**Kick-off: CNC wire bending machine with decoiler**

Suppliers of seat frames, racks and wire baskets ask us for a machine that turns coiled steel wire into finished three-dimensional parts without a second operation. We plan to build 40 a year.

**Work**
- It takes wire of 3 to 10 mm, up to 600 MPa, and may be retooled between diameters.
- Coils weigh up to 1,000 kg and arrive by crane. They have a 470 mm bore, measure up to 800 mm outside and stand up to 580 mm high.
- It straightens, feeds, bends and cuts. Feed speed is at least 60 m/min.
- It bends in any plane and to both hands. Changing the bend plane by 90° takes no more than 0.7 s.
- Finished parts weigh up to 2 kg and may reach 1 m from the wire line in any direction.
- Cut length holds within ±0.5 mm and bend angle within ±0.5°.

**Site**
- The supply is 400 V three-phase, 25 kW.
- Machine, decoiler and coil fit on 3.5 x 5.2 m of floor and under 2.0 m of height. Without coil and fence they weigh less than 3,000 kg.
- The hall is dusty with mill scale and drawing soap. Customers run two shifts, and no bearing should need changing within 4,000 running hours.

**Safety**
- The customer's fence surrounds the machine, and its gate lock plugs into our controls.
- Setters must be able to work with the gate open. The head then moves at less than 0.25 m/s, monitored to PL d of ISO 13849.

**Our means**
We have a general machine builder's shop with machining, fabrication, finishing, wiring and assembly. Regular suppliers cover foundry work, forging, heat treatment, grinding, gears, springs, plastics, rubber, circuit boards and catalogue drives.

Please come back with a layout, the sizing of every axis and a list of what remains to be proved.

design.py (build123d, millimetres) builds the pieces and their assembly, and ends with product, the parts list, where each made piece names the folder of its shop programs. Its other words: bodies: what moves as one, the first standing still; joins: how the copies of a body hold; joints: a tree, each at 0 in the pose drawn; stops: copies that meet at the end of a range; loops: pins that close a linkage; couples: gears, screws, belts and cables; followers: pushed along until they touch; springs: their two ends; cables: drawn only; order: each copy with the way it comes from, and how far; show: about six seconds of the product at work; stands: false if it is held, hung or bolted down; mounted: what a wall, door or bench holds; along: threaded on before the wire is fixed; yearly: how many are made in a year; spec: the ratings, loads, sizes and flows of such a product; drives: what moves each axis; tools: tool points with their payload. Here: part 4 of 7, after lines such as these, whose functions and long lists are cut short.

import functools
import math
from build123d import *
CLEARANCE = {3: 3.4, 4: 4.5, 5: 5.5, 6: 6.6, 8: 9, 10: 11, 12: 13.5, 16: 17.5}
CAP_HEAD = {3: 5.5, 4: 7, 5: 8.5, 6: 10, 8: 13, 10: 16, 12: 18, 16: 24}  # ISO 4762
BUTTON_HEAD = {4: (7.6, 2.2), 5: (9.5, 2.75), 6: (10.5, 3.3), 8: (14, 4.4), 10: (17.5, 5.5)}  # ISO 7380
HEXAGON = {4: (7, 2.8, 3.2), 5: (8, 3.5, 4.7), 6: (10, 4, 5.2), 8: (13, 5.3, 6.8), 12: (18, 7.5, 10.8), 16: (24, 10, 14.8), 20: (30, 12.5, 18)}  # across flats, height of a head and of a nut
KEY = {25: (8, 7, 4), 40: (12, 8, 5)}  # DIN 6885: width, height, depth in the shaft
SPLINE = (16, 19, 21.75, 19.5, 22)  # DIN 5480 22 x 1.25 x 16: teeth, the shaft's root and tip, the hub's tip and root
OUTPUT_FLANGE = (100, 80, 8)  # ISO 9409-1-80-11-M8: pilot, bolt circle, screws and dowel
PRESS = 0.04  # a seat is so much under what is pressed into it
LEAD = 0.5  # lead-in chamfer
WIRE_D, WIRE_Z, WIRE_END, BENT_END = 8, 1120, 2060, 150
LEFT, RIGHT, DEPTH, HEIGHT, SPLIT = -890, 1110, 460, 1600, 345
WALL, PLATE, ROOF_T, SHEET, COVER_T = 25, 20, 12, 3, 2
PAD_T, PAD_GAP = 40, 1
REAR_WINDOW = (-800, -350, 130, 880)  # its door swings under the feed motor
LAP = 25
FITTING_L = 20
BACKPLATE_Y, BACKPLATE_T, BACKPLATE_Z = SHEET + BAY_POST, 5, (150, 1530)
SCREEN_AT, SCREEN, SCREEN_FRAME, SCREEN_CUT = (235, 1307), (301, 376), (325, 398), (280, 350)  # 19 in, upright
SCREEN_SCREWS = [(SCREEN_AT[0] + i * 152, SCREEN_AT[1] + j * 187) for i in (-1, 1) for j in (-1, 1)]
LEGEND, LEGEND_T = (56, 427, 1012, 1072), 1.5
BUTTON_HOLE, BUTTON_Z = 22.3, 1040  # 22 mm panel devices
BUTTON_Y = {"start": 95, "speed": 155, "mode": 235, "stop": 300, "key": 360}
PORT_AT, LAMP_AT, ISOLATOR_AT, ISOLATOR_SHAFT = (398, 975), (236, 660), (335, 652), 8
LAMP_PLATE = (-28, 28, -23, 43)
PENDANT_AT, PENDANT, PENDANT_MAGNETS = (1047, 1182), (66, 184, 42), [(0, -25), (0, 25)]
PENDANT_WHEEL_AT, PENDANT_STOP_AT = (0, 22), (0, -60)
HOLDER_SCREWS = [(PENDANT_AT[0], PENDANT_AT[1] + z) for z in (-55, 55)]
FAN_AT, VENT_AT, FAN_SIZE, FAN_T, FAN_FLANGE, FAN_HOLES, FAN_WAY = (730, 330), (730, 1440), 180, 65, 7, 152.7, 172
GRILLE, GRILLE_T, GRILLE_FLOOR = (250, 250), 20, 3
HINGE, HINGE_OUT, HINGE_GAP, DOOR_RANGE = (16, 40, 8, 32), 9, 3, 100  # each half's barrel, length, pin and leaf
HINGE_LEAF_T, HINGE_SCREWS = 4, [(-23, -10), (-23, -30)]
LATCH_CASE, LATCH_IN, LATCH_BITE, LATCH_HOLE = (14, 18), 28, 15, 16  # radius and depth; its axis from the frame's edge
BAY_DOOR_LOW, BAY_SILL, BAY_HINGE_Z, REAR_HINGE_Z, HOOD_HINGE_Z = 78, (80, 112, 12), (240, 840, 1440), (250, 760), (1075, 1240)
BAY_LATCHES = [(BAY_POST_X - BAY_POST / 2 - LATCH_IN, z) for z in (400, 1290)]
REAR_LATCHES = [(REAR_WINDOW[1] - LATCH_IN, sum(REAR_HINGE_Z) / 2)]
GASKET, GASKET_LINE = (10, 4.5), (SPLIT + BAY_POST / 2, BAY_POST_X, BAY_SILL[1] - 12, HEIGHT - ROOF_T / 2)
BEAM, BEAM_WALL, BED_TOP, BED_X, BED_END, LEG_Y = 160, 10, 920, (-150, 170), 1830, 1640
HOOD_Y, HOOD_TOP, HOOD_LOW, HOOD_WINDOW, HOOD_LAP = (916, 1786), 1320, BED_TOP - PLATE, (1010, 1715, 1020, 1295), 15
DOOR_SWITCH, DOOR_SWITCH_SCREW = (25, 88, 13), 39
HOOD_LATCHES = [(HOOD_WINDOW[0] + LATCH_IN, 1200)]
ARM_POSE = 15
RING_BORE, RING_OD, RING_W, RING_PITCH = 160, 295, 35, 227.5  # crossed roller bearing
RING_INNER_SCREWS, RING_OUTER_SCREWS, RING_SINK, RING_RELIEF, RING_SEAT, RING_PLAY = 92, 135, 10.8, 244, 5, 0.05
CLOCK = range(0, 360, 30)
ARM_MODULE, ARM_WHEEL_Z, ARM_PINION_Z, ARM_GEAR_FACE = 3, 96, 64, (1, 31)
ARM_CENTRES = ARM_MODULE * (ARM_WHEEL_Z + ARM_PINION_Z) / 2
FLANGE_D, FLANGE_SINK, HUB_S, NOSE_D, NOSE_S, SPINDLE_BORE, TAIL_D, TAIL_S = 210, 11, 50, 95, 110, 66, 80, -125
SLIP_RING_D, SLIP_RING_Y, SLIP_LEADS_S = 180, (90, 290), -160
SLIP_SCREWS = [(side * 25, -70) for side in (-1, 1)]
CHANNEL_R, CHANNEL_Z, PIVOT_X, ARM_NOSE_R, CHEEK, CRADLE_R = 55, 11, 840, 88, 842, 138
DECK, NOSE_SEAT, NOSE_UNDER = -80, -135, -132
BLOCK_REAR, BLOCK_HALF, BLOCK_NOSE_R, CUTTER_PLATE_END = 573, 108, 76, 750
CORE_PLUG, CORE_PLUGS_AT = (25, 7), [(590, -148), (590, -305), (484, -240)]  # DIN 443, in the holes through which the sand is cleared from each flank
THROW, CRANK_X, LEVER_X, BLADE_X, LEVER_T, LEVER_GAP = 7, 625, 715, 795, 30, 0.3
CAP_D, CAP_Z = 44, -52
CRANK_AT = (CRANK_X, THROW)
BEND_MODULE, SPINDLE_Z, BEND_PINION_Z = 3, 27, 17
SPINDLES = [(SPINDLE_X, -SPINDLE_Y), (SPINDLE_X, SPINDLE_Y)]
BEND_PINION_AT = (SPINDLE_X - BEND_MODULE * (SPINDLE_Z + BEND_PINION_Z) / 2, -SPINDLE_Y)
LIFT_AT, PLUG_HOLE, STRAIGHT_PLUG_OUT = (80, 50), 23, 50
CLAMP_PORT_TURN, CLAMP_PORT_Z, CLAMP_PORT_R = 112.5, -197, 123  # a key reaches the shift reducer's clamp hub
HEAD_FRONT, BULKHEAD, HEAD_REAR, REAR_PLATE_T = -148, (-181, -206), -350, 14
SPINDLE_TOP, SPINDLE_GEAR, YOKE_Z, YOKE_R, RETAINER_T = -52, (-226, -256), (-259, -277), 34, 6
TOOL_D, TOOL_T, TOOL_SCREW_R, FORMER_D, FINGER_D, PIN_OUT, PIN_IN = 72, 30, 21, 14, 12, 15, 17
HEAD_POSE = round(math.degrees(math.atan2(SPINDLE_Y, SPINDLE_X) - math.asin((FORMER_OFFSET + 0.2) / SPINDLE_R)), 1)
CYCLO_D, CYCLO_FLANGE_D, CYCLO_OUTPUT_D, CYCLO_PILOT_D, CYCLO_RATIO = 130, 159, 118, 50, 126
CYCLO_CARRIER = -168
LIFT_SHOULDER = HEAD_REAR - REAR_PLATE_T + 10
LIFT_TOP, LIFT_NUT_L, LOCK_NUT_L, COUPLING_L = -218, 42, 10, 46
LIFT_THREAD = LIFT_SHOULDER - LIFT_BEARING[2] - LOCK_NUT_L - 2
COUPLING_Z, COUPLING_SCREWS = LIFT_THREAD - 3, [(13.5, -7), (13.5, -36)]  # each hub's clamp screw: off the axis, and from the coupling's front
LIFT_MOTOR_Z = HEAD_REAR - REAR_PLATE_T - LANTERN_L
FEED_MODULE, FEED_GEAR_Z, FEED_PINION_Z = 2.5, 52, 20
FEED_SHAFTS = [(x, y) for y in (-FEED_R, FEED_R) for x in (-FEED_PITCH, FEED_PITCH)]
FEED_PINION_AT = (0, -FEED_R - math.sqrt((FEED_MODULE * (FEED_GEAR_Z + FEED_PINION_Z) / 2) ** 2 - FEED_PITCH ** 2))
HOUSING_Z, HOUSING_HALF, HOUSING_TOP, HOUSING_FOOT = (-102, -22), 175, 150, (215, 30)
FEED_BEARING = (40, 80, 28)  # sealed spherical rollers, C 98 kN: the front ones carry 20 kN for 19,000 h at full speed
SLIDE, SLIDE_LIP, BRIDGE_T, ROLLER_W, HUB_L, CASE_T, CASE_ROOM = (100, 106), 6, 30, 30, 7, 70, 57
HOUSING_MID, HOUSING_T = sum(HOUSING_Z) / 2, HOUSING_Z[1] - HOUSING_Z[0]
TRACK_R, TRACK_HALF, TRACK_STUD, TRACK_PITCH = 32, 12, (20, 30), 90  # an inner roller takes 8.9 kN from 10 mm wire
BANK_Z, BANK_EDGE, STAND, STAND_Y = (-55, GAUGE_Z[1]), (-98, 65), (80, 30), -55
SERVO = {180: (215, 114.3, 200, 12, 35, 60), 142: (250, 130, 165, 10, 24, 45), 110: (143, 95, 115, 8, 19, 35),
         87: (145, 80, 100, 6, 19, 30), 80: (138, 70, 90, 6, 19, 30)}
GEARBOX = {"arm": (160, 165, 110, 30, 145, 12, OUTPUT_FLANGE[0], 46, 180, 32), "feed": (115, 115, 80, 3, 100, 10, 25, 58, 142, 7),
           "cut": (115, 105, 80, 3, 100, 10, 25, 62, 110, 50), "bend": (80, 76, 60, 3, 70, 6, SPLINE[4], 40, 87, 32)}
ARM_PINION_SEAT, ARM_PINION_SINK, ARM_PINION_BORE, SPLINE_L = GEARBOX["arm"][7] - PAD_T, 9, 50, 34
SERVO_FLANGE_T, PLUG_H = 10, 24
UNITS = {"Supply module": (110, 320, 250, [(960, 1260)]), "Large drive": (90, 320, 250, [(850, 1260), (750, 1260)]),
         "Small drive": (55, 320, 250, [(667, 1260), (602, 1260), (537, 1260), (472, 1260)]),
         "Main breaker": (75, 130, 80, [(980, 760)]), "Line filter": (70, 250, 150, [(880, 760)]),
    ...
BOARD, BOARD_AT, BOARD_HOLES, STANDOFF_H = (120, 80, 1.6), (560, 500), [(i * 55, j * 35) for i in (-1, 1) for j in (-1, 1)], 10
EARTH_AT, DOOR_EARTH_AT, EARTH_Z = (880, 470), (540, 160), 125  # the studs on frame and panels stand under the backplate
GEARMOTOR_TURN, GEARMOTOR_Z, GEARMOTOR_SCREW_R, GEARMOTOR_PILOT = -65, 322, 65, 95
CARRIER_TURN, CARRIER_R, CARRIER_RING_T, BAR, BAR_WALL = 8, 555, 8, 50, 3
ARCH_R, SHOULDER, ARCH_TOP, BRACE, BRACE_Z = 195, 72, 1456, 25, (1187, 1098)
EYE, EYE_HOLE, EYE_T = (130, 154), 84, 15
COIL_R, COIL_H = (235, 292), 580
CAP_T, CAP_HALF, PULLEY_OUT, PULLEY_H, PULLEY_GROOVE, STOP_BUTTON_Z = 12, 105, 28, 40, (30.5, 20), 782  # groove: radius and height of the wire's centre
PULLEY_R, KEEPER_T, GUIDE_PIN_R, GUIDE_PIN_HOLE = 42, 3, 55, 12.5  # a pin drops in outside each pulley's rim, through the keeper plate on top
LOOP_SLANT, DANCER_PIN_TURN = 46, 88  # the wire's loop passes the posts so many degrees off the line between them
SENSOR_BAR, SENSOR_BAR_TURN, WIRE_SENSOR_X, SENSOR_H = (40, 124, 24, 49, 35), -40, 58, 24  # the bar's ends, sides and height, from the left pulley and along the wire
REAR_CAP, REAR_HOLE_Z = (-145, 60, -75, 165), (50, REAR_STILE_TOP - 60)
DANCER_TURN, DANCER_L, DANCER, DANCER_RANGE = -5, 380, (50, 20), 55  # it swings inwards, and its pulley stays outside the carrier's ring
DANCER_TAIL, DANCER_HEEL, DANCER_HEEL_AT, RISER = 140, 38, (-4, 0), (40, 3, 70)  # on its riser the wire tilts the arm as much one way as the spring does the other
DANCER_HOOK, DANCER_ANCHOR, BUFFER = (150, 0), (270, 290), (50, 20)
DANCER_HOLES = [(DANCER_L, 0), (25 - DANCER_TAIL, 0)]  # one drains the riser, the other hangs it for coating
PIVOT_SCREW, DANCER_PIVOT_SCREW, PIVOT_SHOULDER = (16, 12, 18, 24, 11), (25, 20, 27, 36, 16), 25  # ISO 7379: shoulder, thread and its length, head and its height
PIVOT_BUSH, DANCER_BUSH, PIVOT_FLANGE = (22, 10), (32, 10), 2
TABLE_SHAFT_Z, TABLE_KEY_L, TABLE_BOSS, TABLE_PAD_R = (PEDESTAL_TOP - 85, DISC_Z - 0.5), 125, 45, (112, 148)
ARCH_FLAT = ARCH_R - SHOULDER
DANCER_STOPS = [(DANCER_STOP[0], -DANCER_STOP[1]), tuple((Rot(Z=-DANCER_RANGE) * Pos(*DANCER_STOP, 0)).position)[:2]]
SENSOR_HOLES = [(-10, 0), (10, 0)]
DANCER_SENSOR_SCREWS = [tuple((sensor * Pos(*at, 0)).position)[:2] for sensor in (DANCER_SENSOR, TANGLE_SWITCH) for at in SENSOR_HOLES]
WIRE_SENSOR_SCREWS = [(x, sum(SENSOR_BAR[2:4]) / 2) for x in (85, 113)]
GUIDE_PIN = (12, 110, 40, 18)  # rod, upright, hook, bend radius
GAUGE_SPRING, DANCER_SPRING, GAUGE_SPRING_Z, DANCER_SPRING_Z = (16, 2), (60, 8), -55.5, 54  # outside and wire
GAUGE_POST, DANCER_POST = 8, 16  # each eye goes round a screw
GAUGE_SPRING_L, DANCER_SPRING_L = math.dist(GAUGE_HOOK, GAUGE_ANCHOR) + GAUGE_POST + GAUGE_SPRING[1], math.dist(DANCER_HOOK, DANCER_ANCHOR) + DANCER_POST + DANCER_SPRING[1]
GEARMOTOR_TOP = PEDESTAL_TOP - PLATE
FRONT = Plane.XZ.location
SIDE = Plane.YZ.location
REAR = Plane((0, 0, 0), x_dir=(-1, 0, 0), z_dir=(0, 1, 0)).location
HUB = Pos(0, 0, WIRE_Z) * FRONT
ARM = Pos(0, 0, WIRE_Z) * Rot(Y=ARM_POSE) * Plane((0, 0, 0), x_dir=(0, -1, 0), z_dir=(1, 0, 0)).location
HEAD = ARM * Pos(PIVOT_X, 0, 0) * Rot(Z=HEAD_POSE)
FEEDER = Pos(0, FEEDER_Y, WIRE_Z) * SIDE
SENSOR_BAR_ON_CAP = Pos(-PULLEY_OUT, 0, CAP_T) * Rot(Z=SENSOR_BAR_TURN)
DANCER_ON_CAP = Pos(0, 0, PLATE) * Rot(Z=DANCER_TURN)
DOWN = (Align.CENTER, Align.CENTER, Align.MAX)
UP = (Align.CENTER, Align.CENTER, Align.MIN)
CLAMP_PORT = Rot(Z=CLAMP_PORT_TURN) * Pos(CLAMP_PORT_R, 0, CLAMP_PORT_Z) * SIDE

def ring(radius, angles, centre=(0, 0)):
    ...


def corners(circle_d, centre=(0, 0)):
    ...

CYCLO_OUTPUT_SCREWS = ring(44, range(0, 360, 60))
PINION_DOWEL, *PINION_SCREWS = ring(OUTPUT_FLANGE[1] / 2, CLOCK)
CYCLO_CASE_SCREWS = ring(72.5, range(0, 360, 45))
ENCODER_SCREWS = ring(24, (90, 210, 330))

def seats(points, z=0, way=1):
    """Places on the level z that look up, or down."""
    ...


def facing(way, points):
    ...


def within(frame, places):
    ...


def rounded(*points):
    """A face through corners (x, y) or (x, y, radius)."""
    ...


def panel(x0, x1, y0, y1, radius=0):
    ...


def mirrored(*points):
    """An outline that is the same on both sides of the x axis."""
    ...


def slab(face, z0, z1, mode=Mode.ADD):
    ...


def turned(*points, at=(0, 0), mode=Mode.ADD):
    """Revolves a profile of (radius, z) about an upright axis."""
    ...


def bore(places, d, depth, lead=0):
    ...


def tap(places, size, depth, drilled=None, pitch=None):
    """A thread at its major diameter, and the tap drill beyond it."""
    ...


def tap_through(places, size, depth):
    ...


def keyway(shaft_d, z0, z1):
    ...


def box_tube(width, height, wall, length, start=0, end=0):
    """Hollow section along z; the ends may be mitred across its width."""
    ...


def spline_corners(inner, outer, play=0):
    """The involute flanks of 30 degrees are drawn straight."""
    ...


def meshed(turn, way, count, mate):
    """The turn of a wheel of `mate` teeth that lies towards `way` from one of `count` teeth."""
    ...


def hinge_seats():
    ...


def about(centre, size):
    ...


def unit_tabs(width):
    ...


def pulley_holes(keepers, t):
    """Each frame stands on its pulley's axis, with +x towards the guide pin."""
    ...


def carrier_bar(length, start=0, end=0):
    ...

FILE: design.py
def make_long_top_bar():
    return carrier_bar(2 * ARCH_FLAT, -22.5, 22.5)


def make_short_top_bar():
    return carrier_bar(ARCH_FLAT - BAR / 2, -22.5, 0)


def make_carrier_brace():
    with BuildPart() as brace:
        box_tube(BRACE, BRACE, 2, 2 * ARCH_R - BAR)
    return brace.part


def make_lifting_eye():
    width, height = EYE
    with BuildPart() as eye:
        slab(rounded((-width / 2, 0), (width / 2, 0), (width / 2, height, width / 2), (-width / 2, height, width / 2)), -EYE_T / 2, EYE_T / 2)
        bore(seats([(0, height - width / 2 - 12)], EYE_T / 2), EYE_HOLE, EYE_T)
    return eye.part


def on_dancer(points):
    return [tuple((DANCER_ON_CAP * Pos(*p, 0)).position)[:2] for p in points]


def front_keeper(side):
    return Pos(side * PULLEY_OUT, 0, CAP_T) * Rot(Z=side * LOOP_SLANT - 90)


def cap_plate(side):
    slab(panel(-CAP_HALF, CAP_HALF, -62, 50, 8), 0, CAP_T)
    pulley_holes([front_keeper(side)], CAP_T)


def make_right_cap():
    with BuildPart() as cap:
        cap_plate(1)
    return cap.part


def make_left_cap():
    with BuildPart() as cap:
        cap_plate(-1)
        tap_through(within(SENSOR_BAR_ON_CAP, seats(WIRE_SENSOR_SCREWS)), 6, CAP_T)
    return cap.part


def wire_sensor_seat():
    return facing((0, -1, 0), [(WIRE_SENSOR_X, SENSOR_BAR[2], PULLEY_GROOVE[1])])


def make_sensor_bar():
    """It holds the sensor that tells when the coil has run out: level with the wire, square to it, and with free air in front."""
    *outline, height = SENSOR_BAR
    with BuildPart() as bar:
        slab(panel(*outline), 0, height)
        bore(seats(WIRE_SENSOR_SCREWS, height), CLEARANCE[6], height)
        tap_through(wire_sensor_seat(), 18, SENSOR_BAR[3] - SENSOR_BAR[2])
    return bar.part


def make_rear_cap():
    (x0, x1, y0, y1), ((x, y),) = REAR_CAP, on_dancer([DANCER_ANCHOR])
    with BuildPart() as cap:
        slab(rounded((x0, y0, 15), (x1, y0, 30), (x + 50, y - 5, 30), (x, y + 50, 30), (130, y1, 60), (x0, y1, 15)), 0, PLATE)  # an ear reaches out to the spring's post
        tap_through(seats([(0, 0)], PLATE), DANCER_PIVOT_SCREW[1], PLATE)
        tap_through(seats(on_dancer(DANCER_STOPS), PLATE), 12, PLATE)
        tap_through(seats([(x, y)], PLATE), DANCER_POST, PLATE)
        tap_through(seats(on_dancer(DANCER_SENSOR_SCREWS), PLATE), 5, PLATE)
    return cap.part


def keeper_outline(radius, end=14):
    with BuildSketch(mode=Mode.PRIVATE) as outline:
        slope, tip = math.degrees(math.acos((radius - end) / GUIDE_PIN_R)), (GUIDE_PIN_R, 0)
        Circle(radius)
        with Locations(tip):
            Circle(end)
        add(rounded(*ring(radius, (slope, -slope)), *ring(end, (-slope, slope), tip)))
    return outline.face()


def make_keeper_plate():
    """With the guide pin it shuts the wire in the pulley's groove."""
    with BuildPart() as plate:
        slab(keeper_outline(PULLEY_R), 0, KEEPER_T)
        bore(seats([(0, 0)], KEEPER_T), CLEARANCE[12], KEEPER_T)
        bore(seats([(GUIDE_PIN_R, 0)], KEEPER_T), GUIDE_PIN_HOLE, KEEPER_T)
    return plate.part


def guide_pin_foot():
    """The pin hangs on the keeper plate by its bend, and is drawn out to lay the wire in."""
    d, height, _, radius = GUIDE_PIN
    return PULLEY_H + KEEPER_T - math.sqrt((radius - d / 2) ** 2 - (radius - GUIDE_PIN_HOLE / 2) ** 2) - height + radius


def make_guide_pin():
    d, height, hook, radius = GUIDE_PIN
    with BuildPart() as pin:
        with BuildLine() as path:
            FilletPolyline((0, 0, 0), (0, 0, height), (hook, 0, height), radius=radius)
        with BuildSketch():
            Circle(d / 2)
        sweep(path=path.line)
    return pin.part


def make_dancer_arm():
    """The distance sensor reads its eccentric heel; its tail meets the buffers, and trips the tangle switch before the inner one."""
    width, t = DANCER
    with BuildPart() as arm:
        with BuildSketch():
            add(mirrored((-DANCER_TAIL, width / 2, width / 2), (DANCER_L + width / 2, width / 2, 8)))
            with Locations(DANCER_HEEL_AT):
                Circle(DANCER_HEEL)
        extrude(amount=t)
        bore(seats([(0, 0)], t), DANCER_BUSH[0], t, LEAD)
        bore(seats(DANCER_HOLES, t), 7, t)
        tap_through(seats([DANCER_HOOK], t), DANCER_POST, t)
    return arm.part


def make_dancer_riser():
    width, wall, height = RISER
    with BuildPart() as riser:
        box_tube(width, width, wall, height)
    return riser.part


def make_dancer_head():
    with BuildPart() as head:
        slab(keeper_outline(PULLEY_R, 19), -CAP_T, 0)
        pulley_holes([Pos()], CAP_T)
    return head.part


def hooked_spring(outside, wire, length):
    eye = (outside - wire) / 2
    with BuildPart() as spring:
        with BuildSketch(Plane.XY.offset(1.5 * eye)):  # the coils are drawn as a tube
            Circle(outside / 2)
            Circle(outside / 2 - wire, mode=Mode.SUBTRACT)
        extrude(amount=length - 3 * eye)
        with Locations(*[Pos(0, 0, z) * FRONT for z in (eye, length - eye)]):
            Torus(eye, wire / 2)
        slab(panel(-outside, outside, -outside, outside), 0, length, Mode.INTERSECT)  # the fitted length, between the eyes' centre lines
    return spring.part


def make_tension_spring():
    return hooked_spring(*GAUGE_SPRING, GAUGE_SPRING_L)


def make_dancer_spring():
    return hooked_spring(*DANCER_SPRING, DANCER_SPRING_L)


# Standard parts
def socket(z, across, depth):
    with BuildSketch(Plane.XY.offset(z)) as hexagon:
        RegularPolygon(across / 2, 6, major_radius=False)
    extrude(hexagon.sketch, amount=-depth, mode=Mode.SUBTRACT)


def shank(size, length):
    return (0, -length), (size / 2 - 0.5, -length), (size / 2, 0.5 - length), (size / 2, 0)


@functools.cache
def make_screw(standard, size, length):
    with BuildPart() as screw:
        if standard == "ISO4762":
            r = CAP_HEAD[size] / 2
            turned(*shank(size, length), (r, 0), (r, 0.9 * size), (r - 0.1 * size, size), (0, size))
            socket(size, 0.8 * size, 0.55 * size)
        elif standard == "ISO7380":
            r, height = BUTTON_HEAD[size][0] / 2, BUTTON_HEAD[size][1]
            turned(*shank(size, length), (r, 0), (r, 0.15 * height), (0.85 * r, 0.5 * height), (0.45 * r, height), (0, height))
            socket(height, 0.6 * size, 0.6 * height)
        elif standard == "ISO4017":
            turned(*shank(size, length), (0, 0))
            with BuildSketch():
                RegularPolygon(HEXAGON[size][0] / 2, 6, major_radius=False)
            extrude(amount=HEXAGON[size][1])
        else:
            turned(*shank(size, length), (0, 0))
            socket(0, size / 2, 0.4 * size)
    return screw.part


def make_rod(size, length):
    with BuildPart() as rod:
        turned(*shank(size, length)[:3], (size / 2, -0.5), (size / 2 - 0.5, 0), (0, 0))
    return rod.part


def make_nut(size):
    with BuildPart() as nut:
        with BuildSketch():
            RegularPolygon(HEXAGON[size][0] / 2, 6, major_radius=False)
            Circle(size / 2, mode=Mode.SUBTRACT)
        extrude(amount=HEXAGON[size][2])
    return nut.part


def make_pin(d, length):
    with BuildPart() as pin:
        turned((0, 0), (0.4 * d, 0), (d / 2, 0.1 * d), (d / 2, length - 0.1 * d), (0.4 * d, length), (0, length))
    return pin.part


def make_sleeve(inside, outside, length):
    a, b = inside / 2, outside / 2
    with BuildPart() as sleeve:
        turned((a + LEAD, 0), (b - LEAD, 0), (b, LEAD), (b, length - LEAD), (b - LEAD, length), (a + LEAD, length), (a, length - LEAD), (a, LEAD))
    return sleeve.part


def make_key(width, height, length):
    with BuildPart() as key:
        slab(panel(-length / 2, length / 2, -width / 2, width / 2, width / 2), 0, height)
    return key.part


def make_inner_ring(inside, outside, width):
    return make_sleeve(inside, inside + 0.32 * (outside - inside), width)


def make_outer_ring(inside, outside, width):
    r, lip, ball = outside / 2, inside / 2 + 0.16 * (outside - inside) + 0.02, outside / 2 - 0.16 * (outside - inside)
    with BuildPart() as outer:
        turned((ball, 0), (r, 0), (r, width), (ball, width), (ball, width - 0.3), (lip, width - 0.3), (lip, 0.3), (ball, 0.3))
    return outer.part


def make_lip_seal(inside, outside, width):
    r, lip = outside / 2, inside / 2
    with BuildPart() as seal:
        turned((r - 1.5, 0), (r, 0), (r, width), (lip + 1, width), (lip, width - 3), (lip, width - 4), (lip + 2.5, width - 2), (r - 1.5, width - 2))
    return seal.part


def make_slewing_outer():
    p, h, c = RING_PITCH / 2 + 0.25, 9.9, RING_W / 2
    with BuildPart() as outer:
        turned((p, 0), (RING_OD / 2 - 1.5, 0), (RING_OD / 2, 1.5), (RING_OD / 2, RING_W), (p, RING_W), (p, c + h), (p + h, c), (p, c - h))
        bore(seats(ring(RING_OUTER_SCREWS, CLOCK), RING_W), CLEARANCE[10], RING_W)
        bore(seats(ring(RING_OUTER_SCREWS, CLOCK), RING_W), 17.5, RING_SINK)
    return outer.part


def make_slewing_inner():
    p, h, c = RING_PITCH / 2, 9.9, RING_W / 2
    with BuildPart() as inner:  # the crossed rollers are drawn as one ridge
        turned((RING_BORE / 2, 0), (p - 0.25, 0), (p - 0.25, c - h), (p, c - h), (p + h, c), (p, c + h), (p - 0.25, c + h), (p - 0.25, RING_W), (RING_BORE / 2, RING_W))
        tap_through(seats(ring(RING_INNER_SCREWS, CLOCK), RING_W), 10, RING_W)
    return inner.part


# Motors and gearing, output along +z
def plug_spots(size, straight=False):
    """Where the power and the feedback cable leave a motor: towards its flange, or straight out at the back."""
    return [(side * 15, size / 2 + PLUG_H - 10, (-STRAIGHT_PLUG_OUT if straight else 58) - SERVO[size][0]) for side in (-1, 1)]


def shift_sockets():
    """The shift motor's sockets stand out through the rear plate, and are plugged from outside."""
    return [(-y, x) for x, y, _ in plug_spots(80)]


@functools.cache
def make_servo(size, straight=False):
    length, pilot, circle, screw, shaft, _ = SERVO[size]
    half, cut = size / 2, (size / 2 - circle / math.sqrt(8)) * 2 + 1.3 * CAP_HEAD[screw]
    side = [(half, half - cut), (half - cut, half)]
    body = rounded(*side, *[(-x, y) for x, y in side[::-1]], *[(-x, -y) for x, y in side], *[(x, -y) for x, y in side[::-1]])
    with BuildPart() as motor:
        slab(panel(-half, half, -half, half, 5), -SERVO_FLANGE_T, 0)
        slab(body, -length, -SERVO_FLANGE_T)
        chamfer(motor.edges().group_by(Axis.Z)[0], 4)
        Cylinder(pilot / 2 - 0.02, 3, align=UP)
        with Locations((0, 0, -0.42 * length)), PolarLocations(half, 4), GridLocations(0, size / 7, 1, 3):  # cooling grooves
            Box(3, 3, 0.55 * length, mode=Mode.SUBTRACT)
        for x, y, z in plug_spots(size, straight):  # sockets with their plugs
            with Locations((x, half + PLUG_H / 2 - 1, 22 - length)):
                Box(24, PLUG_H + 2, 24)
            with Locations((x, y, z)):
                Cylinder(9.5, STRAIGHT_PLUG_OUT + 12 if straight else 26, align=UP if straight else DOWN)
        bore(seats(corners(circle)), CLEARANCE[screw], SERVO_FLANGE_T)
        bore(seats([(0, 0)], 3), shaft + 0.1, length - 17)
        bore(seats([(0, 0)], -20), 0.55 * size, 0.55 * length)
    return motor.part


@functools.cache
def make_rotor(size):
    length, *_, shaft, out = SERVO[size]
    r, drum, end = shaft / 2, 0.275 * size - 0.6, -19.5 - 0.55 * length
    with BuildPart() as rotor:
        turned((0, 21 - length), (r, 21 - length), (r, end), (drum, end), (drum, -20.5), (r, -20.5), (r, out - 1), (r - 1, out), (0, out))
    return rotor.part


def gearbox_levels(kind):
    """Rear of the planet carrier, and the front of the motor shaft's clamp hub."""
    length, motor = GEARBOX[kind][1], GEARBOX[kind][8]
    return -0.3 * length, SERVO[motor][5] + 6 - length


def output_neck(kind):
    return GEARBOX[kind][6] / 2 + (0 if kind == "arm" else 5)


def make_gearbox(kind):
    body, length, pilot, pilot_h, circle, screw, shaft, _, motor, _ = GEARBOX[kind]
    _, motor_pilot, motor_circle, motor_screw, motor_shaft, _ = SERVO[motor]
    carrier, _ = gearbox_levels(kind)
    with BuildPart() as case:
        turned((0, pilot_h), (pilot / 2 - 0.02, pilot_h), (pilot / 2 - 0.02, 0), (body / 2, 0), (body / 2, -length), (0, -length))
        slab(panel(-motor / 2, motor / 2, -motor / 2, motor / 2, 5), -length, 26 - length)
        tap(seats(corners(circle)), screw, 2 * screw)
        tap(seats(corners(motor_circle), -length, -1), motor_screw, 18)
        bore(seats([(0, 0)], -length, -1), motor_pilot, 4)
        bore(seats([(0, 0)], -length, -1), motor_shaft + 18, length + carrier)
        bore(seats([(0, 0)], pilot_h), 2 * output_neck(kind) + 0.1, pilot_h - carrier)
        bore(seats([(0, 0)], -10), 0.7 * body, -10 - carrier + 0.2)
    return case.part


def make_gearbox_output(kind):
    """A flange for the arm, a spline for the bend, and keyed shafts for feed and cut."""
    body, _, _, pilot_h, _, _, shaft, end, *_ = GEARBOX[kind]
    (carrier, _), r, neck, collar = gearbox_levels(kind), SPLINE[1] / 2 - 0.1 if kind == "bend" else shaft / 2 - 0.01, output_neck(kind), pilot_h + 1
    with BuildPart() as output:
        turned((0, carrier), (0.35 * body - 0.5, carrier), (0.35 * body - 0.5, -10.1), (neck, -10.1), (neck, collar), (r, collar), (r, end - 1), (r - 1, end), (0, end))
        if kind == "arm":
            screw = OUTPUT_FLANGE[2]
            tap(seats(PINION_SCREWS, end), screw, 2 * screw)
            turned((0, end), (screw / 2, end), (screw / 2, end + screw - 1), (screw / 2 - 1, end + screw), (0, end + screw), at=PINION_DOWEL)
        elif kind == "bend":
            slab(rounded(*spline_corners(*SPLINE[1:3])), collar, collar + SPLINE_L)
        else:
            width, height, depth = KEY[shaft]
            slab(panel(shaft / 2 - depth, shaft / 2 + height - depth, 0.01 - width / 2, width / 2 - 0.01), collar + 3, end - 3)
    return output.part


def sun_shaft(motor, rear, hub, front):
    r = SERVO[motor][4] / 2
    with BuildPart() as sun:
        turned((r, rear + 5), (r + 8, rear + 5), (r + 8, hub), (8, hub), (8, front - 0.5), (0, front - 0.5), (0, rear + SERVO[motor][5] + 2), (r, rear + SERVO[motor][5] + 2))
    return sun.part


def make_gearbox_input(kind):
    carrier, hub = gearbox_levels(kind)
    return sun_shaft(GEARBOX[kind][8], -GEARBOX[kind][1], hub, carrier)


def make_cyclo_case():
    front, rear = BULKHEAD
    _, pilot, circle, screw, shaft, _ = SERVO[80]
    with BuildPart() as case:
        turned((0, rear), (CYCLO_D / 2 - 0.02, rear), (CYCLO_D / 2 - 0.02, front), (CYCLO_FLANGE_D / 2, front), (CYCLO_FLANGE_D / 2, front + 10), (CYCLO_D / 2, front + 10), (CYCLO_D / 2, HEAD_FRONT - 2), (0, HEAD_FRONT - 2))
        bore(seats(CYCLO_CASE_SCREWS, front + 10), CLEARANCE[6], 10)
        tap(seats(corners(circle), rear, -1), screw, 16)
        bore(seats([(0, 0)], rear, -1), pilot, 4)
        bore(seats([(0, 0)], rear, -1), shaft + 18, 60)
        bore([CLAMP_PORT], 10, CLAMP_PORT_R)
        turned((0, HEAD_FRONT), (CYCLO_OUTPUT_D / 2 + 0.05, HEAD_FRONT), (CYCLO_OUTPUT_D / 2 + 0.05, -156), (62.05, -159), (CYCLO_OUTPUT_D / 2 + 0.05, -162), (CYCLO_OUTPUT_D / 2 + 0.05, CYCLO_CARRIER - 0.2), (0, CYCLO_CARRIER - 0.2), mode=Mode.SUBTRACT)
    return case.part


def make_cyclo_output():
    r, pilot = CYCLO_OUTPUT_D / 2, CYCLO_PILOT_D / 2 - 0.02
    with BuildPart() as output:  # its main bearing is drawn as one ridge
        turned((0, CYCLO_CARRIER), (r, CYCLO_CARRIER), (r, -162), (62, -159), (r, -156), (r, NOSE_SEAT), (pilot, NOSE_SEAT), (pilot, NOSE_SEAT + 4), (pilot - 1, NOSE_SEAT + 5), (0, NOSE_SEAT + 5))
        tap(seats(CYCLO_OUTPUT_SCREWS, NOSE_SEAT), 10, 20)
    return output.part


def make_cyclo_input():
    return sun_shaft(80, BULKHEAD[1], BULKHEAD[1] + 35, CYCLO_CARRIER)


def make_ball_screw():
    with BuildPart() as screw:
        turned((0, LIFT_TOP), (7, LIFT_TOP), (8, LIFT_TOP - 1), (8, LIFT_SHOULDER), (6, LIFT_SHOULDER), (6, LIFT_THREAD), (5, LIFT_THREAD), (5, LIFT_THREAD - 22), (0, LIFT_THREAD - 22))
    return screw.part


def make_ball_nut():
    with BuildPart() as nut:
        Cylinder(24, 10, align=DOWN)
        Box(48, 40, 10, align=DOWN, mode=Mode.INTERSECT)
        Cylinder(14 - 0.01, LIFT_NUT_L - 10, align=UP)
        bore(seats([(0, 0)], -10, -1), 16.4, LIFT_NUT_L)
        bore(seats(corners(38)), CLEARANCE[5], 10)
    return nut.part


def make_coupling():
    with BuildPart() as coupling:
        turned((5, 0), (19, 0), (19, -14), (17, -14), (17, -26), (19, -26), (19, -COUPLING_L), (9.5, -COUPLING_L), (9.5, -19), (5, -19))
        bore(facing((0, 1, 0), [(x, 19, z) for x, z in COUPLING_SCREWS]), 7, 13)  # sockets of the clamp screws
    return coupling.part


def make_slip_ring_stator():
    y0, y1 = SLIP_RING_Y
    with BuildPart() as stator:
        turned((50.05, -y0 - 22), (SLIP_RING_D / 2 - 3, -y0 - 22), (SLIP_RING_D / 2, -y0 - 25), (SLIP_RING_D / 2, -y1), (50.05, -y1), (50.05, 20 - y1), (56.05, 20 - y1), (56.05, -y0 - 40), (50.05, -y0 - 40))
        slab(panel(SLIP_RING_D / 2 - 10, SLIP_RING_D / 2 + 25, -35, 35, 4), 40 - y1, -y0 - 60)  # terminal box
        tap(seats(SLIP_SCREWS, -y1, -1), 8, 16)
    return stator.part


def make_slip_ring_rotor():
    y0, y1 = SLIP_RING_Y
    with BuildPart() as rotor:
        turned((TAIL_D / 2, -y0), (55, -y0), (55, -y0 - 20), (50, -y0 - 20), (50, -y0 - 40.1), (56, -y0 - 40.1), (56, 20.1 - y1), (50, 20.1 - y1), (50, 2 - y1), (8, 2 - y1), (8, SLIP_LEADS_S), (SPINDLE_BORE / 2, SLIP_LEADS_S), (SPINDLE_BORE / 2, TAIL_S), (TAIL_D / 2, TAIL_S))
        tap_through(facing((1, 0, 0), [(55, 0, -y0 - 10)]) + facing((0, 1, 0), [(0, 55, -y0 - 10)]), 8, 17)
    return rotor.part


def make_gear_motor():
    along, top = Plane((0, 0, GEARMOTOR_Z), x_dir=(0, 1, 0), z_dir=(1, 0, 0)), GEARMOTOR_TOP
    with BuildPart() as case:
        slab(panel(-95, 130, -88, 88, 25), GEARMOTOR_Z - 79, top)
        with Locations((0, 0, top)):
            Cylinder(GEARMOTOR_PILOT / 2 - 0.05, 4, align=UP)
        revolve(along * (Plane.XZ * rounded((0, 125), (80, 125), (80, 140), (68, 140), (68, 370), (82, 370), (82, 480, 26), (0, 480))), Axis(along.origin, along.z_dir))
        with Locations(along.offset(255)), PolarLocations(72, 20):  # cooling fins
            Box(14, 3, 215)
        with Locations(along.offset(480)), Locations(*[(x, y) for x in range(-48, 49, 12) for y in range(-48, 49, 12) if 0 < math.hypot(x, y) < 51]):  # fan grille
            Box(9, 9, 6, mode=Mode.SUBTRACT)
        slab(panel(170, 425, -178, -70, 6), GEARMOTOR_Z - 80, GEARMOTOR_Z + 80)  # inverter
        with Locations(*[(400, -140, GEARMOTOR_Z + 11 * k) for k in range(-6, 7)]):
            Box(60, 110, 6, mode=Mode.SUBTRACT)
        with Locations(*[(x, -140, GEARMOTOR_Z - 80) for x in (270, 300, 330)]):  # glands
            Cylinder(10, 22, align=DOWN)
        with Locations(*[Plane((200, -178, GEARMOTOR_Z + z), z_dir=(0, -1, 0)) for z in (-28, 0, 28)]):
            Cylinder(10, 4, align=UP)
        with Locations(Plane((265, -178, GEARMOTOR_Z - 5), z_dir=(0, -1, 0))):  # speed knob
            Cylinder(12, 12, align=UP)
        tap(seats(corners(2 * GEARMOTOR_SCREW_R), top), 10, 22)
        turned((0, top + 4), (30.05, top + 4), (30.05, top - 15), (48, top - 15), (48, TABLE_SHAFT_Z[0] - 10.1), (0, TABLE_SHAFT_Z[0] - 10.1), mode=Mode.SUBTRACT)
    return case.part


def make_gear_motor_output():
    top, low = GEARMOTOR_TOP, TABLE_SHAFT_Z[0]
    with BuildPart() as output:
        turned((0, low - 10), (47.5, low - 10), (47.5, top - 15.1), (30, top - 15.1), (30, top + 4), (20, top + 4), (20, low), (0, low))
        keyway(40, low, top + 4)
    return output.part


# Rollers, sensors and controls
def make_track_stud():
    side = TRACK_HALF + 0.1
    with BuildPart() as stud:
        turned(*[(r, z + BANK_Z[1]) for r, z in shank(*TRACK_STUD)], (17, BANK_Z[1]), (17, -side), (13, -side), (13, side), (17, side), (17, side + 4), (0, side + 4))
        socket(side + 4, 14, 8)
    return stud.part


def make_track_roller():
    with BuildPart() as roller:
        r, half = TRACK_R - 1, TRACK_HALF
        turned((13.03, -half), (r - 1, -half), (r, 1 - half), (r, half - 1), (r - 1, half), (13.03, half))
        Torus(TRACK_R + 0.2, WIRE_D / 2 + 0.2, mode=Mode.SUBTRACT)
    return roller.part


def make_encoder():
    with BuildPart() as body:
        turned((0, -48), (27, -48), (29, -46), (29, 0), (18, 0), (18, 10), (5.03, 10), (5.03, -10), (12, -10), (12, -14), (0, -14))
        tap(seats(ENCODER_SCREWS), 4, 10)
    return body.part


def make_encoder_shaft():
    with BuildPart() as shaft:
        turned((0, -13.9), (11.5, -13.9), (11.5, -10.1), (4.99, -10.1), (4.99, 30), (0, 30))
    return shaft.part


def make_pulley_sleeve():
    with BuildPart() as sleeve:
        turned((6.1, 0), (14, 0), (14, 4.9), (10, 4.9), (10, 35.1), (14, 35.1), (14, PULLEY_H), (6.1, PULLEY_H))
    return sleeve.part


def make_pulley():
    with BuildPart() as sheave:
        turned((10.03, 5), (PULLEY_R, 5), (PULLEY_R, 9), (22, PULLEY_GROOVE[1], 4), (PULLEY_R, 31), (PULLEY_R, 35), (10.03, 35))
    return sheave.part


def make_shoulder_screw(d, thread, length, head, height):
    top = PIVOT_SHOULDER + height
    with BuildPart() as screw:
        turned(*shank(thread, length), (d / 2 - 0.02, 0), (d / 2 - 0.02, PIVOT_SHOULDER), (head / 2, PIVOT_SHOULDER), (head / 2, top), (0, top))
        socket(top, d // 2, 6)
    return screw.part


def make_flanged_bush(shaft, d, length):
    hole = shaft / 2 + 0.02
    with BuildPart() as bush:
        turned((hole, -length), (d / 2, -length), (d / 2, 0), (d / 2 + 2, 0), (d / 2 + 2, PIVOT_FLANGE), (hole, PIVOT_FLANGE))
    return bush.part


def make_block_sensor():
    with BuildPart() as sensor:
        slab(panel(-17, 17, -14, 14, 3), 0, SENSOR_H)
        with Locations(Plane((0, -14, SENSOR_H / 2), z_dir=(0, -1, 0))):
            Cylinder(8, 34, align=UP)
        bore(seats(SENSOR_HOLES, SENSOR_H), CLEARANCE[5], SENSOR_H)
    return sensor.part


def make_wire_sensor():
    with BuildPart() as sensor:
        turned((0, -36), (9, -36), (9, 24), (8, 24), (8, 28), (0, 28))
    return sensor.part


def make_door_switch():
    with BuildPart() as switch:
        slab(panel(*about((0, 0), DOOR_SWITCH), 3), 0, DOOR_SWITCH[2])
        bore(seats([(0, side * DOOR_SWITCH_SCREW) for side in (-1, 1)], DOOR_SWITCH[2]), CLEARANCE[4], DOOR_SWITCH[2])
    return switch.part


def make_hinge_half(way):
    """The frame's half (-1) with the pin, or the door's (1); the pin stands along z, and the door's outer face lies along +x in y = 0."""
    (d, length, pin, leaf), face = HINGE, -SHEET * (way < 0)
    top = face + HINGE_LEAF_T
    with BuildPart() as half:
        z0, z1 = sorted((0, way * length))
        turned((0, z0), (d / 2, z0), (d / 2, z1), (0, z1), at=(0, HINGE_OUT))
        slab(rounded((way * HINGE_GAP, face), (way * leaf, face), (way * leaf, top), (way * 12, top), (0, HINGE_OUT)), z0, z1)
        if way < 0:
            turned((0, 0), (pin / 2 - 0.03, 0), (pin / 2 - 0.03, length - 11), (pin / 2 - 1, length - 10), (0, length - 10), at=(0, HINGE_OUT))
            bore(hinge_seats(), CLEARANCE[5], HINGE_LEAF_T)
        else:
            bore(seats([(0, HINGE_OUT)], 0, -1), pin, length - 8)
    return half.part


def make_latch_case():
    """It stands on the door's inner face, z = 0."""
    r, depth = LATCH_CASE
    with BuildPart() as case:
        turned((7.05, 0), (r, 0), (r, -depth), (7.05, -depth), (7.05, -12.1), (10.05, -12.1), (10.05, -5.9), (7.05, -5.9))
    return case.part


def make_latch_cam(grip):
    """Its cranked tongue catches behind the frame; a square key turns it from outside."""
    r, depth = LATCH_CASE
    heel = -depth - 0.1
    with BuildPart() as cam:
        turned((0, heel - 4), (7, heel - 4), (7, -12), (10, -12), (10, -6), (7, -6), (7, SHEET + 2), (0, SHEET + 2))
        slab(panel(-4, 4, -4, 4), SHEET + 2, SHEET + 12)
        slab(panel(-r - 6, 10, -10, 10), heel - 4, heel)
        slab(panel(-r - 6, -r - 2, -10, 10), min(heel, -grip) - 4, max(heel, -grip))
        slab(panel(-LATCH_IN - LATCH_BITE, -r - 2, -10, 10), -grip - 4, -grip)
    return cam.part


def make_door_gasket():
    (width, t), (x0, x1, z0, z1) = GASKET, GASKET_LINE
    with BuildPart() as gasket:
        with BuildSketch():
            add(panel(x0 - width / 2, x1 + width / 2, z0 - width / 2, z1 + width / 2))
            add(panel(x0 + width / 2, x1 - width / 2, z0 + width / 2, z1 - width / 2), mode=Mode.SUBTRACT)
        extrude(amount=t)
    return gasket.part


def make_filter_grille():
    """The mat behind the louvres is not drawn."""
    screws = seats(corners(FAN_HOLES * math.sqrt(2)), GRILLE_T)
    with BuildPart() as grille:
        slab(panel(*about((0, 0), GRILLE), 6), 0, GRILLE_T)
        bore(seats([(0, 0)], 0, -1), FAN_WAY, GRILLE_T - 4)
        with GridLocations(0, 8, 1, 17):
            Box(FAN_WAY, 5, GRILLE_T, align=UP, mode=Mode.SUBTRACT)
        bore(screws, CLEARANCE[4], GRILLE_T)
        bore(screws, 10, GRILLE_T - GRILLE_FLOOR)
    return grille.part


def make_gate_socket():
    with BuildPart() as socket:
        turned((0, -12), (10, -12), (10, 0), (13, 0), (13, 4), (11, 4), (11, 20), (8, 20), (8, 8), (0, 8))
    return socket.part


def make_home_sensor():
    with BuildPart() as sensor:
        turned((0, -32), (9, -32), (9, 9), (8, 9), (8, 12), (0, 12))
    return sensor.part


def make_door_knob():
    with BuildPart() as knob:
        turned(*shank(8, 30), (13, 0), (13, 5, 3), (0, 6))
        socket(6, 8, 3)
    return knob.part


def make_grease_plug():
    with BuildPart() as plug:
        turned(*shank(16, 10), (14, 0), (14, 2), (0, 2))
        with BuildSketch():
            RegularPolygon(11, 6, major_radius=False)
        extrude(amount=9)
        bore(seats([(0, 0)], 9), 14, 2)
    return plug.part


def make_core_plug():
    r, height = (CORE_PLUG[0] + PRESS) / 2, CORE_PLUG[1]
    with BuildPart() as cup:
        turned((0, -height), (r, -height, 2.5), (r, 0), (r - 1, 0), (r - 1, 1 - height, 1.5), (0, 1 - height))
    return cup.part


def make_lid_plug():
    with BuildPart() as plug:
        turned(*shank(10, 8), (9, 0), (9, 4, 2), (0, 4))
        socket(4, 5, 4)
    return plug.part


def make_grease_nipple():
    with BuildPart() as nipple:
        turned(*shank(6, 5.5), (3, 3), (2.45, 4.4), (2.45, 5.8), (3.25, 6.8), (3.25, 7.9), (1.6, 10.5), (0, 10.5))
        with BuildSketch():
            RegularPolygon(3.5, 6, major_radius=False)
        extrude(amount=3)
    return nipple.part


def make_grease_fitting():
    with BuildPart() as fitting:
        turned(*shank(6, 5.5), (4, 0), (4, FITTING_L), (0, FITTING_L))
        for z0, z1 in ((0, 5), (8, FITTING_L - 2)):  # body and union nut
            with BuildSketch(Plane.XY.offset(z0)):
                RegularPolygon(5, 6, major_radius=False)
            extrude(amount=z1 - z0)
    return fitting.part


def make_gland(thread):
    r, hole = thread / 2, 0.3 * thread
    with BuildPart() as gland:
        turned((hole, -12), (r, -12), (r, 0), (r + 2, 0), (r + 2, 24, 5), (hole, 24))
        with BuildSketch():
            RegularPolygon(r + 2.5, 6, major_radius=False)
            Circle(hole, mode=Mode.SUBTRACT)
        extrude(amount=6)
    return gland.part


def make_grommet(hole, t):
    """For a hole in a sheet from z = 0 to t; it is pushed in from below."""
    r, way, lip = hole / 2, hole / 2 - 2, 1
    with BuildPart() as grommet:
        turned((way, -2), (r + 3, -2, 1), (r + 3, 0), (r, 0), (r, t), (r + lip, t), (r, t + 2), (way, t + 2))
    return grommet.part


def make_gland_nut(thread):
    with BuildPart() as nut:
        with BuildSketch():
            RegularPolygon(thread / 2 + 3, 6, major_radius=False)
            Circle(thread / 2, mode=Mode.SUBTRACT)
        extrude(amount=6)
    return nut.part


def make_button(kind):
    """A 22 mm panel device with a mushroom, a flat cap or a grip."""
    with BuildPart() as button:
        turned((0, -14), (11, -14), (11, 0), (14.75, 0), (14.75, 11, 1.2), (0, 11))
        if kind == "mushroom":
            turned((0, 11), (9, 11), (9, 20), (20, 20, 1.5), (20, 39, 9), (0, 39))
        elif kind == "cap":
            turned((0, 11), (11, 11), (11, 15, 2), (0, 15))
        else:
            turned((0, 11), (12, 11), (11.5, 17), (0, 17))
            slab(panel(-13, 13, -3.5, 3.5, 2), 17, 33)
    return button.part

def make_mains_lamp():
    cap = make_button("cap")
    with BuildPart() as lamp:
        add(cap)
        slab(panel(*LAMP_PLATE, 2), 0, LEGEND_T)
    return lamp.part


def make_contact_block():
    with BuildPart() as block:
        turned((11, 0), (14.5, 0), (14.5, -13), (11, -13))
        slab(panel(-15, 15, -19, 19, 2), -45, -13)
        bore(seats([(0, 0)]), 22, 15)
    return block.part


def make_isolator_plate():
    with BuildPart() as plate:
        turned((0, -14), (11, -14), (11, 0), (0, 0))
        slab(panel(-32, 32, -32, 32, 5), 0, 10)
        bore(seats([(0, 0)], 10), ISOLATOR_SHAFT + 0.1, 24)
    return plate.part


def make_isolator_handle():
    r = ISOLATOR_SHAFT / 2
    with BuildPart() as handle:
        turned((0, -40), (r, -40), (r, -14.9), (r + 2, -14.9), (r + 2, -14.1), (r, -14.1), (r, 10), (24, 10), (22, 24), (0, 24))
        slab(panel(-26, 26, -7, 7, 3), 24, 48)
        with Locations((0, 0, 37)):  # padlock eye
            Box(26, 20, 9, mode=Mode.SUBTRACT)
    return handle.part


def make_isolator_switch():
    with BuildPart() as switch:
        slab(panel(-35, 35, -40, 40, 3), -75, 0)
        bore(seats([(0, 0)]), 22, 15)
        bore(seats([(0, 0)]), ISOLATOR_SHAFT + 0.1, 40)
    return switch.part


def make_panel_pc():
    with BuildPart() as pc:
        slab(panel(*about((0, 0), SCREEN_FRAME), 6), 0, 10)
        chamfer(pc.edges().group_by(Axis.Z)[-1], 2)
        slab(panel(*about((0, 0), [size - 2 for size in SCREEN_CUT]), 4), -62, 0)
        slab(panel(*about((0, 0), SCREEN)), 8, 10, Mode.SUBTRACT)
        tap(seats([(y - SCREEN_AT[0], z - SCREEN_AT[1]) for y, z in SCREEN_SCREWS], 0, -1), 4, 6.5, 7)
    return pc.part


def make_screen_glass():
    with BuildPart() as glass:
        slab(panel(*about((0, 0), SCREEN)), 8, 9)
    return glass.part


def make_pendant():
    width, height, depth = PENDANT
    with BuildPart() as pendant:
        slab(panel(*about((0, 0), PENDANT), 9), 0, depth)
        fillet(pendant.edges().group_by(Axis.Z)[-1], 3)
        bore(seats([(x - PENDANT_AT[0], z - PENDANT_AT[1]) for x, z in HOLDER_SCREWS], 0, -1), 14, 4)
        bore(seats(PENDANT_MAGNETS, 0, -1), 20.1, 5)
        bore(seats([PENDANT_WHEEL_AT, PENDANT_STOP_AT], depth), 16, 15)
        with Locations((0, -22, depth)):  # axis selector
            Cylinder(12, 14, align=UP)
        slab(panel(-20, 14, 56, 74, 2), depth - 1, depth, Mode.SUBTRACT)  # display
        slab(panel(18, 29, -68, -10, 5), depth, depth + 2)  # keys
        with Locations((0, 0, depth)), GridLocations(width - 16, height - 16, 2, 2):  # the case's screws
            Cylinder(3.5, 1.5, align=UP)
        with Locations(Plane((-width / 2, 20, depth - 11), z_dir=(-1, 0, 0))):  # enabling switch
            Cylinder(6, 2, align=UP)
        with Locations(Plane((5, -height / 2, depth / 2), z_dir=(0, -1, 0))):  # cable sleeve
            Cylinder(12, 20, align=UP)
            Cone(10, 7, 85, align=UP)
    return pendant.part


def make_magnet(d, t):
    with BuildPart() as magnet:
        Cylinder(d / 2, t, align=UP)
    return magnet.part


def make_pendant_wheel():
    with BuildPart() as wheel:
        turned((0, -12), (8, -12), (8, 0), (27, 0), (27, 8), (22, 10), (22, 22, 3), (0, 22))
        turned((0, 22), (4, 22), (4, 36, 1.5), (0, 36), at=(-8, -11))  # crank
    return wheel.part


def make_pendant_stop():
    with BuildPart() as stop:
        turned((0, -12), (8, -12), (8, 0), (11, 0), (11, 10), (15, 10), (15, 26, 6), (0, 26))
    return stop.part


def make_unit(name):
    width, height, depth, _ = UNITS[name]
    with BuildPart() as unit:
        slab(panel(*about((0, 0), (width, height))), 0, depth)
        for x in unit_tabs(width):
            slab(panel(*about((x, 0), (min(width, 40), height + 32))), 0, 3)
            bore(seats([(x, side * (height / 2 + 8)) for side in (-1, 1)], 3), CLEARANCE[5], 3)
        with Locations((0, 0, depth)), GridLocations(14, 0.7 * height, int(width // 18), 2):  # terminals
            Box(9, 12, 12, mode=Mode.SUBTRACT)
    return unit.part


def make_earth_stud():
    with BuildPart() as stud:
        turned((0, 0), (8, 0), (8, 2), (3, 2), (3, 13.5), (2.5, 14), (0, 14))
    return stud.part


def make_earth_lug():
    with BuildPart() as lug:
        slab(panel(-7, 7, -7, 26, 6), 0, 2)
        slab(panel(-4.5, 4.5, 14, 28), 0, 9)
        bore(seats([(0, 0)], 2), 6.4, 2)
    return lug.part


def make_standoff():
    with BuildPart() as standoff:
        with BuildSketch():
            RegularPolygon(2.75, 6, major_radius=False)
        extrude(amount=STANDOFF_H)
        Cylinder(1.5, 6, align=DOWN)
        tap(seats([(0, 0)], STANDOFF_H), 3, 7)
    return standoff.part


def make_fan():
    with BuildPart() as fan:
        for z in (0, FAN_T - FAN_FLANGE):
            slab(panel(*about((0, 0), (FAN_SIZE, FAN_SIZE)), 10), z, z + FAN_FLANGE)
        Cylinder(FAN_SIZE / 2 - 1, FAN_T, align=UP)
        bore(seats([(0, 0)], FAN_T), FAN_SIZE - 8, FAN_T)
        Cylinder(36, FAN_T, align=UP)
        with PolarLocations(60, 7):
            Box(55, 4, FAN_T - 10, align=UP)
        bore(seats(corners(FAN_HOLES * math.sqrt(2)), FAN_T), CLEARANCE[4], FAN_T)
    return fan.part


def make_clamping_lever():
    with BuildPart() as lever:
        turned(*shank(8, 16), (10, 0), (10, 8), (15, 8), (13, 34, 3), (0, 34))
        slab(mirrored((0, 11), (112, 7, 6)), 22, 34)
        with Locations((102, 0, 22)):
            Cylinder(9, 30, align=UP)
    return lever.part


def wire_length(length):
    with BuildPart() as wire:
        Cylinder(WIRE_D / 2, length, align=DOWN)
    return wire.part


def make_wire():
    return wire_length(WIRE_END + BLADE_X - 1 - BENT_END)


def make_wire_end():
    return wire_length(BENT_END)


def make_coil():
    (inside, outside), bands = COIL_R, 35
    side = [(outside - 1.5 * (1 - k % 2), COIL_H * k / bands) for k in range(bands)]
    with BuildPart() as coil:
        turned((inside, 0), *side, (outside - 8, COIL_H), (inside + 8, COIL_H), (inside, COIL_H - 8))
    return coil.part


# Where each copy sits
X, Y, Z = Vector(1, 0, 0), Vector(0, 1, 0), Vector(0, 0, 1)
OVER = Rot(X=180)
SIDES = (-1, 1)


def on_front(y, points):
    return [Pos(x, y, z) * FRONT for x, z in points]


def on_rear(y, points):
    return [Pos(x, y, z) * REAR for x, z in points]


def on_end(x, points, way=1):
    return [Pos(x, y, z) * SIDE * (Pos() if way > 0 else OVER) for y, z in points]


def motor_screws(place, size):
    return within(place, seats(corners(SERVO[size][2]), -SERVO_FLANGE_T, -1))


def behind(place, kind):
    return place * Pos(0, 0, -GEARBOX[kind][1])


def key_places(frame, levels):
    return [frame * Pos(20 - KEY[40][2], 0, z) * Rot(Y=90) for z in levels]


def spring_tips(frame, z, length, *posts):
    a, b = [(frame * Pos(*at, z)).position for at in posts]
    half = (b - a).normalized() * (length / 2)
    return (a + b) / 2 - half, (a + b) / 2 + half


BEAM_Z = BED_TOP - PLATE - BEAM / 2
DOOR_Y = DEPTH + SHEET
HINGES = {"bay": [Pos(SPLIT + 2 - HINGE_GAP, DOOR_Y, z) for z in BAY_HINGE_Z], "rear": [Pos(REAR_WINDOW[0] - LAP - HINGE_GAP, DOOR_Y, z) for z in REAR_HINGE_Z],
          "hood": [Pos(BED_X[1] + 2 * SHEET, HOOD_WINDOW[1] + HOOD_LAP + HINGE_GAP, z) * Rot(Z=-90) for z in HOOD_HINGE_Z]}
LATCHES = {"bay": on_rear(DEPTH, BAY_LATCHES), "rear": on_rear(DEPTH, REAR_LATCHES), "hood": on_end(BED_X[1] + SHEET, HOOD_LATCHES)}
HOLDER = Pos(PENDANT_AT[0], 0, PENDANT_AT[1]) * FRONT
PENDANT_FACE = HOLDER * Pos(0, 0, COVER_T + PENDANT[2])
CONSOLE_X = RIGHT + SHEET + LEGEND_T
BUTTON = {name: on_end(CONSOLE_X, [(y, BUTTON_Z)]) for name, y in BUTTON_Y.items()}
UNIT_Y = BACKPLATE_Y + BACKPLATE_T
EARTHS = {"Backplate": on_rear(UNIT_Y, [EARTH_AT])[0], "Partition": on_end(SPLIT, [(200, EARTH_Z)])[0] * Rot(Z=-90), "End panel": on_end(RIGHT - SHEET, [(200, EARTH_Z)], -1)[0] * Rot(Z=-90),
          "Bay door": on_front(DEPTH, [DOOR_EARTH_AT])[0] * Rot(Z=90), "Bay front": on_rear(SHEET, [(950, EARTH_Z)])[0] * Rot(Z=-90)}
ARM_GEARBOX = HUB * Pos(0, ARM_CENTRES, -PAD_T)
ARM_PINION_TURN = Rot(Z=meshed(-ARM_POSE, 90, ARM_WHEEL_Z, ARM_PINION_Z))
ARM_PINION = HUB * Pos(0, ARM_CENTRES, 0) * ARM_PINION_TURN
RING_REAR = RING_SEAT - PAD_T - RING_W
CUT_GEARBOX = ARM * Pos(*CRANK_AT, DECK - PLATE) * Rot(Z=180)
CRANK = ARM * Pos(*CRANK_AT, DECK) * Rot(Z=-90)
NOSE_TIP = ARM * facing(X, [(PIVOT_X + BLOCK_NOSE_R - 5, 0, CAP_Z)])[0]
SHIFT_MOTOR = HEAD * Pos(0, 0, BULKHEAD[1]) * Rot(Z=90)
PLATE_BACK = HEAD_REAR - REAR_PLATE_T
BEND_GEARBOX = HEAD * Pos(*BEND_PINION_AT, PLATE_BACK) * Rot(Z=180)
LIFT = HEAD * Pos(*LIFT_AT, 0)
LIFT_MOTOR = LIFT * Pos(0, 0, LIFT_MOTOR_Z)
FINGER_TURN = 90 - HEAD_POSE
BENDERS = [HEAD * Pos(*at, 0) * Rot(Z=turn) for at, turn in zip(SPINDLES, (FINGER_TURN, meshed(FINGER_TURN, 90, SPINDLE_Z, SPINDLE_Z)))]
BEND_PINION = HEAD * Pos(*BEND_PINION_AT, 0) * Rot(Z=meshed(FINGER_TURN, 180, SPINDLE_Z, BEND_PINION_Z))
TOOL_TOP = SPINDLE_TOP + TOOL_T
FEED_GEARBOX = FEEDER * Pos(*FEED_PINION_AT, HOUSING_Z[0] - CASE_T)
FEED_PINION = FEEDER * Pos(*FEED_PINION_AT, HOUSING_Z[0])
LOWER_TURNS = [meshed(0, math.degrees(math.atan2(y - FEED_PINION_AT[1], x)), FEED_PINION_Z, FEED_GEAR_Z) for x, y in FEED_SHAFTS[:2]]
FEED_TURNS = LOWER_TURNS + [meshed(turn, 90, FEED_GEAR_Z, FEED_GEAR_Z) for turn in LOWER_TURNS]
FEED_AXLES = [FEEDER * Pos(*at, 0) * Rot(Z=turn) for at, turn in zip(FEED_SHAFTS, FEED_TURNS)]
FEED_BEARINGS = [axle * Pos(0, 0, HOUSING_MID) * turn * Pos(0, 0, HOUSING_T / 2 - FEED_BEARING[2]) for axle in FEED_AXLES for turn in (Pos(), OVER)]
FEED_ENDS = [axle * Pos(0, 0, HOUSING_MID) * turn * Pos(0, 0, HOUSING_T / 2 + HUB_L + ROLLER_W) for axle in FEED_AXLES for turn in (Pos(), OVER)]
